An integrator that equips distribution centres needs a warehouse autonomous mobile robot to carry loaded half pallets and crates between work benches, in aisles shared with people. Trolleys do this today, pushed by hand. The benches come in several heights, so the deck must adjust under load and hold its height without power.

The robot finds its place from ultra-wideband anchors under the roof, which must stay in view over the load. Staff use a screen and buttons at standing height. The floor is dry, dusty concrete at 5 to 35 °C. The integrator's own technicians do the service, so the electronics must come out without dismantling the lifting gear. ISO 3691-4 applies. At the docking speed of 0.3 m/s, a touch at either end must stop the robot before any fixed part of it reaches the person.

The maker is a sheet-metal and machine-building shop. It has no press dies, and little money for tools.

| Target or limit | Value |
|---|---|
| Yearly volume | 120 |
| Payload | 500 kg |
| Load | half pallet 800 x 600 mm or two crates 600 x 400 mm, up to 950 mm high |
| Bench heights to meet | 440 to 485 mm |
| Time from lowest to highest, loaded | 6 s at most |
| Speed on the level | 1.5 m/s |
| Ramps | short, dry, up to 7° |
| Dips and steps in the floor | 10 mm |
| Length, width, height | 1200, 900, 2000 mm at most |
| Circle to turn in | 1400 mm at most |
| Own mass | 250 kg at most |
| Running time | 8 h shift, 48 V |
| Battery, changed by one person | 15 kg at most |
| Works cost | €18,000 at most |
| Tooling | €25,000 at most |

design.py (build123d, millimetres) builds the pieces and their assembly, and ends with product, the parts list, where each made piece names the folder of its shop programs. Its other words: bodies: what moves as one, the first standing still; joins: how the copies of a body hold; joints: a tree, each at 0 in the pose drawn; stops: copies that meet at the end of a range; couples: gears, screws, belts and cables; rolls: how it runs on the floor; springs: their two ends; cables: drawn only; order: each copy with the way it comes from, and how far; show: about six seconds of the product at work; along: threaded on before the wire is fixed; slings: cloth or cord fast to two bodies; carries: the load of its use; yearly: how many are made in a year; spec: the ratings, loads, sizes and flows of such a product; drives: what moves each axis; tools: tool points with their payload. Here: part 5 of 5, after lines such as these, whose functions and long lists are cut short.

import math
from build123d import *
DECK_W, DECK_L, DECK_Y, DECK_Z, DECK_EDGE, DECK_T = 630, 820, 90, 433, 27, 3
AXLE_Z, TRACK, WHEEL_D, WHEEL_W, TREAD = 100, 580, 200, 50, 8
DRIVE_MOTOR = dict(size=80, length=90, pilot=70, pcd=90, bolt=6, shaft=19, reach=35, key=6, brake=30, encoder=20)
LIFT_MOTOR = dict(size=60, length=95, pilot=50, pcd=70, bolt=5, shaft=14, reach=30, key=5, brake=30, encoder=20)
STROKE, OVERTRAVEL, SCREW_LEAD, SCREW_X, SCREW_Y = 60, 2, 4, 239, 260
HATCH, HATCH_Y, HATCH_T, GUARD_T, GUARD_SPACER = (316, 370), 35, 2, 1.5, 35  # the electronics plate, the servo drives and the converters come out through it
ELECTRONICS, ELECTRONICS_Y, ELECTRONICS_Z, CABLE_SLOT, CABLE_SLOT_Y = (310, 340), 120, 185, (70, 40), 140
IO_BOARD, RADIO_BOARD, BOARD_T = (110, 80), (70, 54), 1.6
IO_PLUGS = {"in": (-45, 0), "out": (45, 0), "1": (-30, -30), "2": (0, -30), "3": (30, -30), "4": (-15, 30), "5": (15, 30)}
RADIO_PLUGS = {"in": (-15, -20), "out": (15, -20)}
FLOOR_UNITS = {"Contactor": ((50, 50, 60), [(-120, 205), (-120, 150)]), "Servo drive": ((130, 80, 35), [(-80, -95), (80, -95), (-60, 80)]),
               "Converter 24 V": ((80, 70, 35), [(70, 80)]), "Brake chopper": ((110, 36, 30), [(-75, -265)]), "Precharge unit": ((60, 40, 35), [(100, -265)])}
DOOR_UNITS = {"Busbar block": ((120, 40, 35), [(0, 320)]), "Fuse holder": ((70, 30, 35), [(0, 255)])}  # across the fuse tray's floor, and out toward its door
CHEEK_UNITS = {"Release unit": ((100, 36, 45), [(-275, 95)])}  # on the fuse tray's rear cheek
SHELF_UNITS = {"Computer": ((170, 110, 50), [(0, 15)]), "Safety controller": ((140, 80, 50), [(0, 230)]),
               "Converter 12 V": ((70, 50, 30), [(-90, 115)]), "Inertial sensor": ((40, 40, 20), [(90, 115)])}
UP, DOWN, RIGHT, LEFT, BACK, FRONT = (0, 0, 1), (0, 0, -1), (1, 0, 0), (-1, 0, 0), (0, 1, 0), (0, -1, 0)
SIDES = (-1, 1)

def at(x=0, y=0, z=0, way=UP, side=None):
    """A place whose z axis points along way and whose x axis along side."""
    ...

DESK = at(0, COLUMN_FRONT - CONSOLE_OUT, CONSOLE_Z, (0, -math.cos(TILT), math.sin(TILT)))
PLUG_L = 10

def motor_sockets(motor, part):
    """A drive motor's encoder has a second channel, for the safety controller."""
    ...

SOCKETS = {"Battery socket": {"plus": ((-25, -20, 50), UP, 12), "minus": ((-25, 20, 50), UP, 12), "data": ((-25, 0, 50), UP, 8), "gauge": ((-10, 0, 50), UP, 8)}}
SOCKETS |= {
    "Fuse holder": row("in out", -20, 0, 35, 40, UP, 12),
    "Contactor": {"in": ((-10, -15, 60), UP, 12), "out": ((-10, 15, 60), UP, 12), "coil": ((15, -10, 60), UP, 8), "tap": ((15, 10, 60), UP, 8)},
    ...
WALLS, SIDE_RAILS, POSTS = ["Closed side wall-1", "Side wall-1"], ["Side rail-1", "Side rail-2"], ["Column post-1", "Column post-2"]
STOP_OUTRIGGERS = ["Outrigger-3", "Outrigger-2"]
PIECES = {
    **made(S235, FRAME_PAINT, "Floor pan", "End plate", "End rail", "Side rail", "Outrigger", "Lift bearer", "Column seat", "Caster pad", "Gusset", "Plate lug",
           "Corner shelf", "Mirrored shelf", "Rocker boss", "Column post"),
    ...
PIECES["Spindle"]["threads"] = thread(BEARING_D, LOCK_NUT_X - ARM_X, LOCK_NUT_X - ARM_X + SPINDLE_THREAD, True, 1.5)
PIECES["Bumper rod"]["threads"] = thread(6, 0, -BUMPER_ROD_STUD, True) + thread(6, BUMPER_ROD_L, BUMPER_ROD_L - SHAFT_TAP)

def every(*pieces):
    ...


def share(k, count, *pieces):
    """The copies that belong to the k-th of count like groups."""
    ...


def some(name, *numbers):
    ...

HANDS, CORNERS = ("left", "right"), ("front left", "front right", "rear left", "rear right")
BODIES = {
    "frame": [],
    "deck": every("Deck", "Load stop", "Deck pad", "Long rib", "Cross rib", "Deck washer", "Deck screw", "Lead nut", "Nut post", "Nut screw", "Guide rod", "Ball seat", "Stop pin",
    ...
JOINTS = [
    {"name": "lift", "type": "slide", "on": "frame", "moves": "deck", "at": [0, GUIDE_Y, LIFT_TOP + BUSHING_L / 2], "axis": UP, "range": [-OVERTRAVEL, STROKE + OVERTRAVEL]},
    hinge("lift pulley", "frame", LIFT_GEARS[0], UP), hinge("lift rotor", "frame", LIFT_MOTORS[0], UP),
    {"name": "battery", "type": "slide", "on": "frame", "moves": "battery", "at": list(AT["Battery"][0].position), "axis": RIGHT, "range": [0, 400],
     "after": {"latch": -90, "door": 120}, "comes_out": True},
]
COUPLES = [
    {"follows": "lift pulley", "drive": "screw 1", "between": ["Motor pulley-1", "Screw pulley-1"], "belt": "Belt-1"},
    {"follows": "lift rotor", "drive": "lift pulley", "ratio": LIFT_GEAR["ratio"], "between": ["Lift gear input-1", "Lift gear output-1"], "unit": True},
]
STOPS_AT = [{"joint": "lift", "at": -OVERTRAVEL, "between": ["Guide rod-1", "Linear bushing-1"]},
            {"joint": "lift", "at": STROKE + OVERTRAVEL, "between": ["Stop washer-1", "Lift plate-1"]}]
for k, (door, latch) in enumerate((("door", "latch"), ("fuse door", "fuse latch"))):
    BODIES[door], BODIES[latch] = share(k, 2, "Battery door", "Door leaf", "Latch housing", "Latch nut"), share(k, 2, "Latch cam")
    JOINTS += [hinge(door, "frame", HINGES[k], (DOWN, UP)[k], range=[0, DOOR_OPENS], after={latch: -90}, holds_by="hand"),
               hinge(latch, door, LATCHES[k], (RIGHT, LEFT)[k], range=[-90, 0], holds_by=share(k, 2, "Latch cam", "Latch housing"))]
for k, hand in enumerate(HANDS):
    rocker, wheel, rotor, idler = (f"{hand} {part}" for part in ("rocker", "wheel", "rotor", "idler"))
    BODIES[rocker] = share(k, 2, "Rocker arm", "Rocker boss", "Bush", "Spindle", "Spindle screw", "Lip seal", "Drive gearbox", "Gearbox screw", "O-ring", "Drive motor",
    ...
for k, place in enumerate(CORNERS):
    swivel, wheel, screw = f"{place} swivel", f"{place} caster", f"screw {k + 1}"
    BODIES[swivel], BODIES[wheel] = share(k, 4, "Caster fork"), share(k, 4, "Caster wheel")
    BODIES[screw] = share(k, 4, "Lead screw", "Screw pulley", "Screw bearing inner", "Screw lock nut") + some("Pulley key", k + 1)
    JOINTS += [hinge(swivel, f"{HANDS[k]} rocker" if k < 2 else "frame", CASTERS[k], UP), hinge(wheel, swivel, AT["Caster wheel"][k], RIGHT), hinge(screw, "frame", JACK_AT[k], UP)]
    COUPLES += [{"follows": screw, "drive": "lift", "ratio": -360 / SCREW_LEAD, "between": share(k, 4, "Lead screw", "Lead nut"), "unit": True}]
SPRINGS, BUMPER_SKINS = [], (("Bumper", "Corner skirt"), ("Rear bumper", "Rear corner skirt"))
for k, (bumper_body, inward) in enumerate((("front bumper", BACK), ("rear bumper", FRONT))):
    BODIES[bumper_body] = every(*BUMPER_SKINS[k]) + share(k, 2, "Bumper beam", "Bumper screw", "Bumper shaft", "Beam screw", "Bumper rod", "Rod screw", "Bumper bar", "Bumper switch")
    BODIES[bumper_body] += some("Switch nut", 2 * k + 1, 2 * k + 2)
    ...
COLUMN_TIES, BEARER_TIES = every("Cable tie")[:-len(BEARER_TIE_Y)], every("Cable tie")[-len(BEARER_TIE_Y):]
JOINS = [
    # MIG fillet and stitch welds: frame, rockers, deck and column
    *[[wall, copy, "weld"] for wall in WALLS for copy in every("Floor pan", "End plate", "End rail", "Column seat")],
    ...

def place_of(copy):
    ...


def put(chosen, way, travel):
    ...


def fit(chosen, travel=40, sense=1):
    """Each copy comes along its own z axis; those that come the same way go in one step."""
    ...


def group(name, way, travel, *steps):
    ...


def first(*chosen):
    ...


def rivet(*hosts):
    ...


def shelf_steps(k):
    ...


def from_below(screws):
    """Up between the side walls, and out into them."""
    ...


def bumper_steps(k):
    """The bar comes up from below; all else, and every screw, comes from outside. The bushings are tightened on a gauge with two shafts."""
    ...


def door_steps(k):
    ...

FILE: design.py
def rocker_steps(k):
    def of(*pieces):
        return share(k, 2, *pieces)
    out, hand = (SIDES[k], 0, 0), HANDS[k]
    inward, (near, far) = (-SIDES[k], 0, 0), zip(of("Wheel bearing inner"), of("Wheel bearing outer"))
    return [*put(of("Thrust washer")[:1], out, 100), *group(
        f"{hand} rocker", out, 380, first(*of("Rocker arm")), put(of("Rocker boss"), out, 60), put(share(k, 4, "Caster pad"), DOWN, 30), fit(of("Bush")),
        group(f"{hand} spindle", out, 40, first(*of("Spindle")), put(of("Lip seal"), inward, 30)), fit(of("Spindle screw")),
        group(f"{hand} gearmotor", inward, 70, first(*of("Drive gearbox", "Drive gear output", "Drive gear input")), put(of("Drive key"), FRONT, 60), put(of("O-ring"), inward, 20),
              group(f"{hand} motor", inward, 60, first(*of("Drive motor", "Drive rotor", "Drive brake", "Drive encoder")), put(of("Motor key"), FRONT, 60)),
              fit(of("Motor screw"), 160)),
        fit(of("Gearbox screw"), 100),
        group(f"{hand} wheel", out, 80, first(*of("Wheel core")), [{"put": of("Tread"), "in_place": "poured"}],
              put(list(near), inward, 40), put(of("Bearing spacer"), out, 60), put(list(far), out, 50)),
        put(of("Spindle nut"), out, 30), put(of("Drive flange"), out, 100), fit(of("Hub screw", "Hub cap")),
        put(share(k, 4, "Caster plate", "Caster fork", "Caster wheel"), DOWN, 40), fit(share(k, 4, "Caster screw"), 150)),
        *put(of("Thrust washer")[1:], out, 30), *put(of("End washer"), out, 30)]


def jack_steps(k):
    def of(*pieces):
        return share(k, 4, *pieces)
    return [*group(f"housing {k + 1}", DOWN, 40, first(*of("Screw housing")), put(of("Screw bearing inner", "Screw bearing outer"), UP, 30)), *fit(of("Housing screw")),
            *group(f"jack {k + 1}", UP, 80, first(*of("Lead screw", "Lead nut")), put(of("Nut post"), UP, 120), fit(of("Nut screw"), 100), fit(some("Stop pin", k + 1), 20),
                   put(some("Pulley key", k + 1), RIGHT, 40), put(of("Screw pulley"), DOWN, 80)), *put(of("Screw lock nut"), DOWN, 30)]


def panel_steps(name, panel, way, devices, nuts):
    return group(name, way, 120, first(panel), fit(devices, 70), fit(nuts, 60))


ORDER = [
    # the welded frame
    *first("Floor pan-1"), *put(WALLS[:1], LEFT, 30), *put(WALLS[1:], RIGHT, 30), *put(every("Plate lug"), UP, 160), *put(every("Lift bearer"), UP, 150),
    *put(some("Caster pad", 3, 4), DOWN, 150), *put(every("Gusset"), UP, 200), *put(["End plate-1"], FRONT, 30), *put(["End plate-2"], BACK, 30),
    *put(some("Stop bar", 1, 2), LEFT, 60), *put(some("Stop bar", 3, 4), RIGHT, 60),
    *put(every("Column seat"), UP, 30), *put(every("End rail"), UP, 60), *put(every("Outrigger"), UP, 60), *put(every("Side rail"), UP, 60), *fit(every("Grommet", "Window trim"), 30, -1),
    *rivet(*STOP_OUTRIGGERS, *every("Floor pan", "End rail", "Side rail", "Lift bearer")), *fit(["Edge trim-2"], 20), {"put": BEARER_TIES, "path": [[0, 0, -5], [80, 0, 0], [0, 0, 200]]},
    # power units and running gear
    *put(every(*FLOOR_UNITS), UP, 320), *fit(every("Floor unit screw"), 320),
    *put(every("Cross shaft"), RIGHT, 680), *fit(every("Shaft boss"), 130),
    *[{"put": share(k, 2, "Boss screw"), "path": [[-100 * SIDES[k], 0, 0], [0, 0, 200]]} for k in (0, 1)],
    *[{"put": share(k, 2, "Set screw"), "path": [[0, -30, 0], [-80 * SIDES[k], 0, 0], [0, 0, 260]]} for k in (0, 1)],
    *fit(every("Buffer"), 200), *rocker_steps(0), *rocker_steps(1), *fit(every("Shaft screw"), 100),
    *[step for k in (2, 3) for step in put(share(k, 4, "Caster plate", "Caster fork", "Caster wheel"), DOWN, 150)], *fit(every("Caster screw")[8:], 150),
    *[step for k in range(4) for step in shelf_steps(k)], *from_below("Shelf screw"),
    # battery bay, fuse bay and scanners
    *group("tray", RIGHT, 450, first("Battery tray-1"), rivet("Battery tray-1")), *put(every("Battery socket", "Socket contact", "Data contact"), UP, 320), *fit(every("Socket screw"), 320),
    *group("fuse tray", LEFT, 180, first("Fuse tray-1"), rivet("Fuse tray-1"), put(every(*DOOR_UNITS), UP, 150), fit(every("Door unit screw")[:-2], 150),
           fit(every(*CHEEK_UNITS)), fit(every("Door unit screw")[-2:], 70)), *fit(every("Fuse tray screw"), 180),
    *[step for k in (0, 1) for step in group(f"scanner {k + 1}", (SIDES[k], 0, 0), 180, first(f"Scanner bracket-{k + 1}"), rivet(f"Scanner bracket-{k + 1}"),
                                             put([f"Laser scanner-{k + 1}"], DOWN, 50), fit(share(k, 2, "Scanner screw")))],
    *from_below("Bracket screw"),
    # covers
    *put(["Front panel-1"], FRONT, 50),
    *group("rear panel", BACK, 80, first("Rear panel-1"), fit(every("Isolator"), 50, -1), fit(every("Charging socket", "Sounder", "Release key"), 70), fit(every("Panel nut")[4:], 60)),
    *fit(every("End panel screw")), *put(["Side panel-1"], LEFT, 40), *put(["Side panel-2"], RIGHT, 40),
    *panel_steps("front stop", "Stop bracket-1", FRONT, ["Stop button-1"], ["Panel nut-1"]), *panel_steps("rear stop", "Stop bracket-2", BACK, ["Stop button-2"], ["Panel nut-2"]),
    *fit(every("Stop screw"), 70), *put(["Stop corner-1"], FRONT, 160), *put(["Stop corner-2"], BACK, 160),
    *panel_steps("front corner", "Scanner corner-1", FRONT, ["Blanking plug-1"], ["Panel nut-3"]), *panel_steps("rear corner", "Scanner corner-2", BACK, ["Blanking plug-2"], ["Panel nut-4"]),
    *fit(every("Panel screw")), *put(every("Top cover"), UP, 140), *fit(every("Cover screw")[2:]),
    # column
    *group("column frame", UP, 130, first("Column foot-1"), put(every("Column post"), UP, 30), put(every("Collar plate"), UP, 30), rivet(*POSTS), fit(COLUMN_TIES)),
    *fit(every("Foot screw")),
    *group("flare", UP, 30, first("Flare-1"), fit(every("Floor sensor"), 30, -1), fit(every("Sensor screw"))),
    *put(every("Head pillar"), UP, 180), *fit(every("Pillar foot screw")),
    *group("column front", FRONT, 170, first("Column shell-1"), put(every("Console"), FRONT, 30), rivet("Console-1"), put(every("Camera bracket"), BACK, 150),
           put(every("Camera window"), UP, 140), put(every("Depth camera"), UP, 140), fit(every("Camera screw"), 120),
           fit(every("Yellow button", "Blue button", "Red button", "Battery gauge"), 60), fit(every("Button nut"), 150),
           group("screen", list(Plane(DESK).z_dir), 40, first("Screen panel-1"), fit(every("Touchscreen", "Screen glass", "Screen plug")), fit(every("Screen screw"))), fit(every("Console screw"))),
    *put(every("Cover filler"), FRONT, 50), *fit(every("Shell screw") + every("Cover screw")[:2]),
    {"group": "column back", "steps": [*first("Column back-1"), *fit(every("Standoff")[:4], 20, -1), *fit(["IO board-1"], 20), *fit(every("Board screw")[:4])]},
    {"put": ["@column back"], "path": [[0, 22, 0], [400, 0, 0]]},
    *fit(every("Back screw")),
    # the lift, through the opening of the top cover
    *group("lift", UP, 350, first("Lift plate-1"), *[jack_steps(k) for k in range(4)],
           group("lift gearmotor", DOWN, 60, first(*every("Lift gearbox", "Lift gear output", "Lift gear input")), put(["Pulley key-5"], LEFT, 40),
                 group("lift motor", DOWN, 50, first(*every("Lift motor", "Lift rotor", "Lift brake", "Lift encoder")), put(every("Lift motor key"), LEFT, 50)),
                 fit(every("Lift motor screw"), 140)),
           fit(every("Lift gearbox screw")), put(every("Motor pulley"), UP, 60), fit(every("Pulley screw"), 30),
           *[put(share(k, 2, "Idler stud", "Idler roller"), UP, 50) for k in (0, 1)], fit(every("Idler nut")),
           # Before the belt goes on, each screw is turned by hand until its post meets a levelling jig; one tooth of the belt is 0.11 of height.
           [{"put": ["Belt-1"], "in_place": "wound"}],  # endless, and laid slack over the pulleys from above
           put(every("Linear bushing"), UP, 50), fit(every("Bushing screw"), 100), put(every("Guide rod"), UP, 170), fit(some("Stop pin", 5, 6), 20),
           fit(every("Stop washer")), fit(every("Stop washer screw"))),
    *fit(every("Lift plate washer"), 180), *fit(every("Lift plate screw"), 180),
    # the electronics plate, through the lift plate's hatch: it comes out the same way
    {"group": "electronics", "steps": [*first("Electronics plate-1"), *fit(["Edge trim-1"], 20), *fit(every("Clinch nut")[:-2]), *put(every(*SHELF_UNITS), UP, 30), *fit(every("Unit screw")[:-2], 80)]},
    {"put": ["@electronics"], "path": [[0, 0, 3], [0, HATCH_Y - ELECTRONICS_Y, 0], [0, 0, 250]]}, *fit(every("Plate screw"), 250),
    *group("hatch", UP, 180, first("Height sensor-1"), fit(["Switch nut-5"], 50), put(every("Hatch"), DOWN, 40), fit(["Switch nut-6"], 40)),
    *fit(every("Guard spacer"), 180), *put(every("Belt guard"), UP, 180), *fit(every("Guard screw"), 140),
    # deck
    *put(every("Bellows"), UP, 80), *fit(every("Ball seat"), 20),
    *group("deck", UP, 60, first("Deck-1"), put(every("Deck pad"), DOWN, 50), put(every("Long rib"), DOWN, 50), put(every("Cross rib"), DOWN, 50), put(every("Load stop"), FRONT, 30)),
    *fit(every("Deck washer")), *fit(every("Deck screw", "Guide screw")),
    # head
    *group("head", UP, 40, first("Head band-1"),
           group("antennas", UP, 100, first("Antenna plate-1"), fit(every("Standoff")[4:], 20, -1), fit(every("Clinch nut")[-2:]), put(["IO board-2", *every("Radio board", "Wi-Fi client")], UP, 20),
                 fit(every("Board screw")[4:] + every("Unit screw")[-2:])),
           put(every("Lid spacer"), UP, 100), fit(every("Spacer screw")), fit(every("Green button", "Flasher"), 60), fit(every("Head nut")[:4], 50)),
    *fit(every("Pillar top screw"), 100),
    *group("lid", UP, 60, first("Head lid-1"), put(every("Beacon", "Beacon lens"), UP, 60), fit(every("Head nut")[4:], 60)), *fit(every("Lid screw")),
    # skirts, battery and load
    *put(some("Skirt end", 1, 2), LEFT, 30), *put(some("Skirt end", 3, 4), RIGHT, 30), *fit(every("Corner skirt screw")),
    *bumper_steps(0), *bumper_steps(1), *put(every("Battery"), RIGHT, 400),
    *door_steps(0), *door_steps(1), *fit(every("Side skirt screw", "Hinge screw")), *put(every("Carton"), UP, 40),
]


# ======== Electrics
# 48 V, 60 A fuse: battery > fuse > isolator > contactors 1 and 2 in series > busbar block > three servo drives and the brake chopper (10 mm2 mains, 4 mm2 to each, 45 A peak).
# Contactor 1 closes first; the precharge unit then bridges contactor 2 with 10 ohm (5 A at most) for half a second, and that closes without an inrush.
# 48 V, not switched by the contactors: isolator > busbar block (10 mm2) > fused ways of 10 A > both converters.
# The charging socket (20 A) feeds that side by a fused way of 30 A, so fuse and isolator lie between it and the pack; its pilot contact holds the drives off.
# The pack's management board reports charge and temperature by CAN to the computer and to the gauge.
# 24 V, 8 A: converter > safety controller > contactor and precharge coils, scanners, sounder, the drives' logic, brakes and STO, the release unit, and the CAN bus of the boards.
# 12 V, 6 A: converter > computer > touchscreen, depth camera and inertial sensor by USB, Wi-Fi client by power over Ethernet.
# Each servo drive has three cables to its motor: phases, brake (24 V, 0.5 A) and encoder. The computer commands the drives by CAN.
# The wheel brakes' cables pass the release unit. With the key at the rear turned, its buffer battery opens both for half an hour, pack or no pack, and the drives are held off.
# Each wheel encoder's second channel goes to the safety controller, which limits the speed and switches the scanners' fields by speed and direction.
# The wheels' drives are set to 70 N m, which the tyres can pass on. On a ramp the robot goes 0.3 m/s up and 0.15 down, and starts and stops at 0.5 m/s2.
# Held by a step, it backs off 200 and crosses at 0.3 m/s.
# A scanner or a stop button starts a ramped stop (SS1), at 1 m/s2 on the level: the motors brake into the pack, or into the chopper if that is full; STO and the brakes follow at rest.
# The contactors then stay closed after a scanner's stop, and open after a button's.
# The four bumper switches and a ramp that isn't kept drop STO and both contactors at once; the brakes then close.
# The height sensor's limit outputs stop the lift at 0 and 60, and the computer compares its reading with the motor's count, which shows a broken belt.
# The main fuse, the busbar block with the branch fuses, and the release unit lie behind the left door. Only leads that end on the electronics plate run over it: unplugged, it lifts out through the hatch.
# Leads are tied every 150 to 230, and hang free at the rockers and bumpers; only the ties in the column and two under the left lift bearer are drawn
# IO board 1 serves the column's three lit buttons (blue resets) and feeds the gauge, and has port 5 spare; IO board 2 the green buttons, flashers and beacon.
# The bus has JST XH plugs (2.5 pitch) and the ports JST PH (2.0), so neither kind of lead fits the other's socket.
# The four radios follow on the bus, and the floor sensor ends it.
SOCKETS |= {f"{link} {part}": motor_sockets(motor, part) for link, motor in (("Drive", DRIVE_MOTOR), ("Lift", LIFT_MOTOR)) for part in ("motor", "brake", "encoder")}
SOCKETS |= {board: {name: ((x, y, BOARD_T - PLUG_L), UP, 0) for name, (x, y) in spots.items()} for board, spots in (("IO board", IO_PLUGS), ("Radio board", RADIO_PLUGS))}


def terminal(name):
    """Body, point and outward direction of "copy socket"."""
    copy, _, socket = name.rpartition(" ")
    spot, way, _ = SOCKETS.get(copy.rpartition("-")[0], SOCKETS["device"])[socket]
    end = Plane(place_of(copy) * at(*spot, way)).offset(PLUG_L)
    return next((body for body, members in BODIES.items() if copy in members), "frame"), end.origin, end.z_dir


def cable(d, colour, start, end, *corners):
    """From plug to plug round the corners, each bent to 3.2 diameters or more."""
    (body0, a, way0), (body1, b, way1) = terminal(start), terminal(end)
    spots = [a, *map(Vector, corners), b]
    if corners:
        spots[1], spots[-2] = a + way0 * (spots[1] - a).dot(way0), b + way1 * (spots[-2] - b).dot(way1)
    through = [(body0, a, way0)]
    for before, corner, after in zip(spots, spots[1:], spots[2:]):
        u, v = (corner - before).normalized(), (after - corner).normalized()
        half = math.acos(u.dot(v)) / 2
        lead = min(5 * math.ceil(3.2 * d / 5), (corner - through[-1][1]).length, (after - corner).length)
        crown = corner + (v - u).normalized() * lead * math.tan(half / 2)
        for spot, way in ((corner - u * lead, u), (crown, (u + v).normalized()), (corner + v * lead, v)):
            if min((spot - through[-1][1]).length, (spot - b).length) > 3:
                through.append(("frame", spot, way))
    through.append((body1, b, -way1))
    return {"d": d, "finish": f"{colour} rubber", "through": [[body, [round(k, 2) for k in spot], [round(k, 3) for k in way]] for body, spot, way in through]}


CABLES = [
    # 48 V
    cable(7, "red", "Battery socket-1 plus", "Fuse holder-1 in", (-60, 185, 115), (-110, 185, 115), (-110, 125, 115), (-190, 125, 115), (-190, 185, 115), (-255, 185, 115)),
    cable(7, "red", "Fuse holder-1 out", "Isolator-1 in", (-255, 225, 110), (-150, 225, 110), (-150, 290, 110), (-150, 290, 185), (-150, 400, 185), (-150, 400, 260)),
    cable(7, "red", "Isolator-1 out", "Contactor-1 in", (-120, 400, 260), (-120, 400, 205), (-120, 350, 205), (-180, 350, 205), (-180, 190, 205), (-180, 190, 120),
          (-130, 190, 120)),
    cable(7, "red", "Contactor-1 out", "Contactor-2 in", (-130, 220, 130), (-130, 135, 130)),
    cable(7, "red", "Contactor-2 out", "Busbar block-1 plus", (-130, 165, 125), (-80, 165, 125), (-80, 110, 125), (-175, 110, 125), (-175, 160, 125), (-310, 160, 125)),
    cable(7, "black", "Battery socket-1 minus", "Busbar block-1 minus", (-60, 225, 125), (-60, 280, 125), (-180, 280, 125), (-180, 180, 125), (-310, 180, 125)),
    cable(7, "red", "Isolator-1 feed", "Busbar block-1 feed", (-135, 300, 240), (-135, 300, 165), (-135, 250, 165), (-215, 250, 165), (-215, 250, 100), (-215, 200, 100),
          (-310, 200, 100)),
    cable(7, "black", "Charging socket-1 lead", "Busbar block-1 charge", (-50, 405, 250), (-50, 405, 185), (-190, 405, 185), (-190, 220, 185), (-190, 220, 135),
          (-310, 220, 135)),
    cable(7, "black", "Busbar block-1 left", "Servo drive-1 supply", (-330, 155, 165), (-330, 205, 165), (-125, 205, 165), (-125, -70, 165)),
    cable(7, "black", "Busbar block-1 right", "Servo drive-2 supply", (-330, 215, 155), (-330, 165, 155), (-185, 165, 155), (-185, -5, 155), (35, -5, 155), (35, -70, 155)),
    cable(7, "black", "Busbar block-1 lift", "Servo drive-3 supply", (-330, 195, 105), (-190, 195, 105), (-190, 105, 105), (-105, 105, 105)),
    cable(7, "black", "Busbar block-1 chopper", "Brake chopper-1 supply", (-330, 175, 130), (-185, 175, 130), (-184, 175, 207), (-184, -155, 207), (-75, -155, 205),
          (-75, -265, 205)),
    cable(4, "red", "Contactor-1 tap", "Precharge unit-1 in", (-105, 215, 120), (-75, 215, 120), (-75, 215, 170), (-75, -140, 170), (80, -140, 170), (80, -140, 140),
          (80, -265, 140)),
    cable(4, "red", "Contactor-2 tap", "Precharge unit-1 out", (-105, 160, 110), (-105, 115, 110), (0, 115, 110), (0, -55, 110), (100, -55, 110), (100, -265, 110)),
    cable(4, "black", "Busbar block-1 24V", "Converter 24 V-1 in", (-330, 255, 95), (-210, 255, 95), (-210, 205, 95), (-90, 205, 95), (-90, 105, 95), (55, 105, 95)),
    cable(4, "black", "Busbar block-1 12V", "Converter 12 V-1 in", (-330, 235, 145), (-160, 235, 145), (-160, 235, 200), (-105, 235, 200)),
    # motors, brakes and encoders
    cable(7, "orange", "Drive motor-1 power", "Servo drive-1 power", (-110, -90, 100), (-165, -140, 100), (-165, -195, 100), (-110, -195, 100), (-110, -120, 100)),
    cable(4, "grey", "Drive brake-1 brake", "Release unit-1 left", (-45, -65, 100), (-45, -65, 175), (-75, -65, 175), (-75, 210, 175), (-315, 210, 175), (-315, 210, 120)),
    cable(4, "grey", "Release unit-1 left_in", "Servo drive-1 brake", (-300, 195, 120), (-300, 195, 165), (-190, 195, 165), (-190, -120, 165), (-80, -120, 165)),
    cable(4, "green", "Drive encoder-1 encoder", "Servo drive-1 encoder", (-20, -120, 100), (-50, -120, 100)),
    cable(4, "green", "Drive encoder-1 speed", "Safety controller-1 speed_left", (-20, 115, 100), (-120, 115, 100), (-120, 245, 100), (-120, 245, 170), (-160, 245, 170),
          (-160, 245, 210)),
    cable(7, "orange", "Drive motor-2 power", "Servo drive-2 power", (110, -120, 100), (50, -120, 100)),
    cable(4, "grey", "Drive brake-2 brake", "Release unit-1 right", (45, -75, 100), (45, -75, 175), (-40, -75, 175), (-40, 215, 175), (-240, 215, 175), (-240, 215, 120)),
    cable(4, "grey", "Release unit-1 right_in", "Servo drive-2 brake", (-255, 215, 120), (-255, 215, 90), (-145, 215, 90), (-145, 115, 90), (0, 115, 90), (0, -55, 90),
          (80, -55, 90), (80, -120, 90)),
    cable(4, "green", "Drive encoder-2 encoder", "Servo drive-2 encoder", (20, -150, 100), (110, -150, 100), (110, -120, 100)),
    cable(4, "green", "Drive encoder-2 speed", "Safety controller-1 speed_right", (20, 65, 100), (190, 65, 100), (190, 65, 210), (190, 245, 210)),
    cable(7, "orange", "Lift motor-1 power", "Servo drive-3 power", (-170, 345, 145), (-170, 345, 200), (-170, 55, 200), (-170, 55, 95), (-90, 55, 95)),
    cable(4, "grey", "Lift brake-1 brake", "Servo drive-3 brake", (-100, 345, 75), (-100, 235, 75), (-100, 235, 105), (-100, 55, 105), (-60, 55, 105)),
    cable(4, "green", "Lift encoder-1 encoder", "Servo drive-3 encoder", (-110, 345, 50), (-110, 345, 85), (-110, 290, 85), (-80, 290, 85), (-80, 110, 85), (-30, 110, 85),
          (-30, 55, 85)),
    # 24 V and the stop circuit
    cable(4, "black", "Converter 24 V-1 out", "Safety controller-1 power", (85, 105, 170), (-40, 105, 170), (-40, 295, 170), (-40, 295, 200), (0, 295, 200)),
    cable(4, "grey", "Safety controller-1 coil_1", "Contactor-1 coil", (-105, 200, 225), (-105, 295, 225), (-105, 295, 170), (-105, 195, 170)),

    cable(4, "grey", "Safety controller-1 coil_2", "Contactor-2 coil", (-95, 215, 225), (-95, 215, 195), (-95, 170, 195), (-165, 170, 195), (-165, 170, 110),
          (-135, 170, 110), (-135, 140, 110), (-105, 140, 110)),
    cable(4, "grey", "Safety controller-1 precharge", "Precharge unit-1 coil", (-55, 145, 210), (-55, 145, 245), (120, 145, 245), (120, -265, 245)),
    cable(4, "yellow", "Safety controller-1 sto_left", "Servo drive-1 sto", (-160, 260, 210), (-160, -100, 210), (-35, -100, 210), (-35, -100, 85), (-35, -70, 85)),
    cable(4, "yellow", "Safety controller-1 sto_right", "Servo drive-2 sto", (125, 260, 210), (125, 260, 245), (125, -70, 245)),
    cable(4, "yellow", "Safety controller-1 sto_lift", "Servo drive-3 sto", (20, 295, 200), (20, 295, 165), (-95, 295, 165), (-95, 105, 165), (-95, 105, 90), (-15, 105, 90)),
    cable(4, "yellow", "Safety controller-1 stop_front", "Stop button-1 lead", (180, 200, 210), (180, -280, 210), (180, -280, 180), (180, -375, 180), (180, -375, 225),
          (280, -375, 225), (280, -410, 225), (280, -410, 278)),
    cable(4, "yellow", "Safety controller-1 stop_rear", "Stop button-2 lead", (-60, 315, 200), (-60, 315, 170), (-180, 315, 170), (-180, 375, 170), (-180, 375, 225),
          (-280, 375, 225), (-280, 410, 225), (-280, 410, 278)),
    cable(4, "yellow", "Safety controller-1 scanner_front", "Laser scanner-1 data", (-105, 200, 200), (-105, 200, 235), (-145, 200, 235), (-145, 200, 205), (-175, 200, 207),
          (-175, -140, 207), (-175, -140, 150), (-175, -290, 150), (-175, -290, 225), (-175, -375, 225), (-220, -375, 225), (-258, -390, 240)),
    cable(4, "yellow", "Safety controller-1 scanner_rear", "Laser scanner-2 data", (-20, 295, 200), (-20, 295, 170), (15, 295, 170), (15, 295, 225), (150, 295, 225),
          (150, 380, 225), (220, 380, 225), (258, 390, 240)),
    cable(4, "yellow", "Safety controller-1 bumper_1", "Bumper switch-1 lead", (-95, 215, 200), (-95, 245, 200), (-160, 245, 200), (-160, -319, 200), (-160, -319, 165),
          (-55, -319, 165)),
    cable(4, "yellow", "Safety controller-1 bumper_2", "Bumper switch-2 lead", (185, 215, 210), (185, -319, 210), (185, -319, 165), (55, -319, 165)),
    cable(4, "yellow", "Safety controller-1 bumper_3", "Bumper switch-3 lead", (-40, 295, 200), (-40, 295, 245), (155, 295, 245), (155, 319, 165),
          (55, 319, 165)),
    cable(4, "yellow", "Safety controller-1 bumper_4", "Bumper switch-4 lead", (60, 430, 200), (-155, 430, 200), (-155, 430, 165), (-155, 319, 165), (-55, 319, 165)),
    cable(4, "yellow", "Safety controller-1 height", "Height sensor-1 lead", (50, 140, 210), (110, 140, 210), (110, -100, 210)),
    cable(4, "yellow", "Safety controller-1 pilot", "Charging socket-1 pilot", (-30, 310, 225), (0, 310, 225), (0, 310, 195), (-40, 310, 195), (-40, 395, 195),
          (-40, 395, 250)),
    cable(4, "yellow", "Safety controller-1 release", "Release unit-1 control", (30, 295, 225), (30, 295, 120), (-190, 295, 120), (-190, 215, 120), (-270, 215, 120)),
    cable(4, "grey", "Release unit-1 key", "Release key-1 lead", (-285, 195, 120), (-190, 195, 120), (-190, 195, 210), (-190, 395, 210), (-190, 395, 250), (135, 395, 250)),
    cable(4, "grey", "Safety controller-1 sounder", "Sounder-1 lead", (40, 400, 200), (10, 400, 200), (10, 400, 250), (45, 400, 250)),
    # computer
    cable(4, "black", "Converter 12 V-1 out", "Computer-1 power", (-75, 175, 200), (-75, 175, 240), (-25, 175, 240), (-25, 175, 210)),
    cable(4, "blue", "Computer-1 safety", "Safety controller-1 computer"),
    cable(4, "grey", "Computer-1 imu", "Inertial sensor-1 data", (35, 160, 210), (35, 160, 240), (90, 160, 240), (90, 160, 195)),
    cable(4, "purple", "Battery socket-1 data", "Computer-1 bms", (-60, 205, 175), (-60, -65, 175), (-60, -65, 210)),
    cable(4, "purple", "Computer-1 can", "Servo drive-2 can_in", (-5, 130, 210), (-5, 130, 175), (-5, -70, 175), (65, -70, 175)),
    cable(4, "purple", "Servo drive-2 can_out", "Servo drive-1 can_in", (95, -70, 85), (95, -105, 85), (-95, -105, 85), (-95, -70, 85)),
    cable(4, "purple", "Servo drive-1 can_out", "Servo drive-3 can_in", (-65, -70, 85), (0, -70, 85), (0, 50, 85), (-75, 50, 85), (-75, 105, 85)),
    cable(4, "black", "Computer-1 screen", "Screen plug-1 data", (-30, -380, 210), (-30, -380, 350), (-110, -363, 400), (-110, -363, 1060), (-110, -410, 1100),
          (-131, -410, 1138)),
    cable(4, "black", "Computer-1 camera", "Depth camera-1 data", (0, -380, 210), (0, -380, 375), (-110, -357.5, 440), (-110, -357.5, 1200), (0, -429, 1240)),
    cable(4, "blue", "Computer-1 wifi", "Wi-Fi client-1 computer", (30, -380, 210), (30, -380, 350), (110, -361, 400), (110, -361, 1340), (40, -391, 1380), (40, -391, 1591),
          (150, -391, 1591)),
    # column and head
    cable(4, "purple", "Battery socket-1 gauge", "Battery gauge-1 bms", (-45, 205, 175), (-45, -140, 175), (50, -140, 175), (50, -140, 245), (50, -370, 245),
          (50, -370, 345), (110, -354, 380), (110, -354, 725), (95, -354, 760), (95, -395, 760), (95, -395, 915), (-60, -395, 915)),
    cable(4, "purple", "Safety controller-1 bus", "IO board-1 in", (-20, 85, 210), (-20, 85, 245), (-50, 85, 245), (-50, -370, 245), (-50, -370, 345), (-110, -352, 380),
          (-110, -352, 730), (-75, -352, 765), (-75, -370, 800), (-45, -370, 800)),
    cable(4, "purple", "IO board-1 out", "IO board-2 in", (45, -370, 800), (80, -370, 830), (110, -354, 880), (110, -354, 1300), (-40, -386, 1370), (-40, -386, 1625),
          (-195, -386, 1625), (-195, -226, 1625)),
    cable(4, "purple", "IO board-2 out", "Radio board-4 in", (-105, -225, 1650), (-105, -185, 1650), (-315, -185, 1650), (-315, -155, 1650)),
    cable(4, "purple", "Radio board-4 out", "Radio board-3 in", (-285, -155, 1640), (-250, -175, 1640), (250, -175, 1640), (285, -155, 1640)),
    cable(4, "purple", "Radio board-3 out", "Radio board-2 in", (315, -155, 1650), (315, -415, 1650)),
    cable(4, "purple", "Radio board-2 out", "Radio board-1 in", (285, -415, 1640), (250, -395, 1640), (-250, -395, 1640), (-285, -415, 1640)),
    cable(4, "purple", "Radio board-1 out", "Floor sensor-1 data", (-315, -415, 1615), (-315, -380, 1615), (0, -380, 1615), (0, -386, 1559)),
    cable(4, "grey", "IO board-1 1", "Red button-1 lead", (-30, -380, 770), (-30, -380, 685), (-80, -380, 685)),
    cable(4, "grey", "IO board-1 2", "Blue button-1 lead", (0, -385, 770), (-80, -385, 755)),
    cable(4, "grey", "IO board-1 3", "Yellow button-1 lead", (30, -385, 770), (30, -385, 825), (-80, -385, 825)),
    cable(4, "grey", "IO board-1 4", "Battery gauge-1 lead", (-15, -375, 830), (-15, -375, 915), (-80, -375, 915)),
    cable(4, "grey", "IO board-2 1", "Green button-1 lead", (-180, -255, 1650), (-180, -420, 1650), (-220, -420, 1650), (-220, -420, 1605)),
    cable(4, "grey", "IO board-2 2", "Beacon-1 lead", (-150, -255, 1615), (-150, -285, 1615), (-150, -285, 1585), (0, -285, 1585)),
    cable(4, "grey", "IO board-2 3", "Green button-2 lead", (-120, -255, 1650), (220, -255, 1650), (220, -420, 1650), (220, -420, 1605)),
    cable(4, "grey", "IO board-2 4", "Flasher-1 lead", (-165, -195, 1645), (-310, -195, 1645), (-310, -285, 1645), (-310, -285, 1600)),
    cable(4, "grey", "IO board-2 5", "Flasher-2 lead", (-135, -195, 1645), (310, -195, 1645), (310, -285, 1645), (310, -285, 1600)),
]

WHEEL_SPEED = round(math.degrees(1500 / (WHEEL_D / 2)))  # 1.5 m/s
product = {
    "name": "Load-on-top warehouse mobile robot, 500 kg",
    "yearly": 120,
    "pieces": PIECES,
    "bodies": BODIES,
    "joins": JOINS,
    "joints": JOINTS,
    "couples": COUPLES,
    "stops": STOPS_AT,
    "springs": SPRINGS,
    "slings": [["Bellows-1", "frame", "deck"]],
    "rolls": {"along": FRONT, "wheels": [[f"{hand} wheel", f"Tread-{k + 1}"] for k, hand in enumerate(HANDS)] + [[f"{place} caster", f"Caster wheel-{k + 1}"] for k, place in enumerate(CORNERS)]},
    "drives": [
        *[{"joint": f"{hand} wheel", "by": share(k, 2, "Drive motor", "Drive rotor"), "rated": 45, "peak": 90, "speed": WHEEL_SPEED, "brake": True} for k, hand in enumerate(HANDS)],
        {"joint": "lift", "by": ["Lift motor-1", "Lift rotor-1"], "rated": 9500, "peak": 19000, "speed": 12.5, "brake": True},
    ],
    "tools": [{"on": "Deck-1", "at": [0, DECK_Y, DECK_Z], "payload_kg": 500}],
    "carries": [{"on": ["Deck-1"], "newtons": 4900}],
    "cables": CABLES,
    "order": ORDER,
    "show": [{"move": {"lift": STROKE}, "seconds": 1.5}, {"light": True, "seconds": 0.5}, {"move": {"roll": 900}, "seconds": 2.5}, {"move": {"lift": 0}, "seconds": 1.5}],
    "spec": {"grams": 210000, "volts": 48, "run_hours": 8},
}
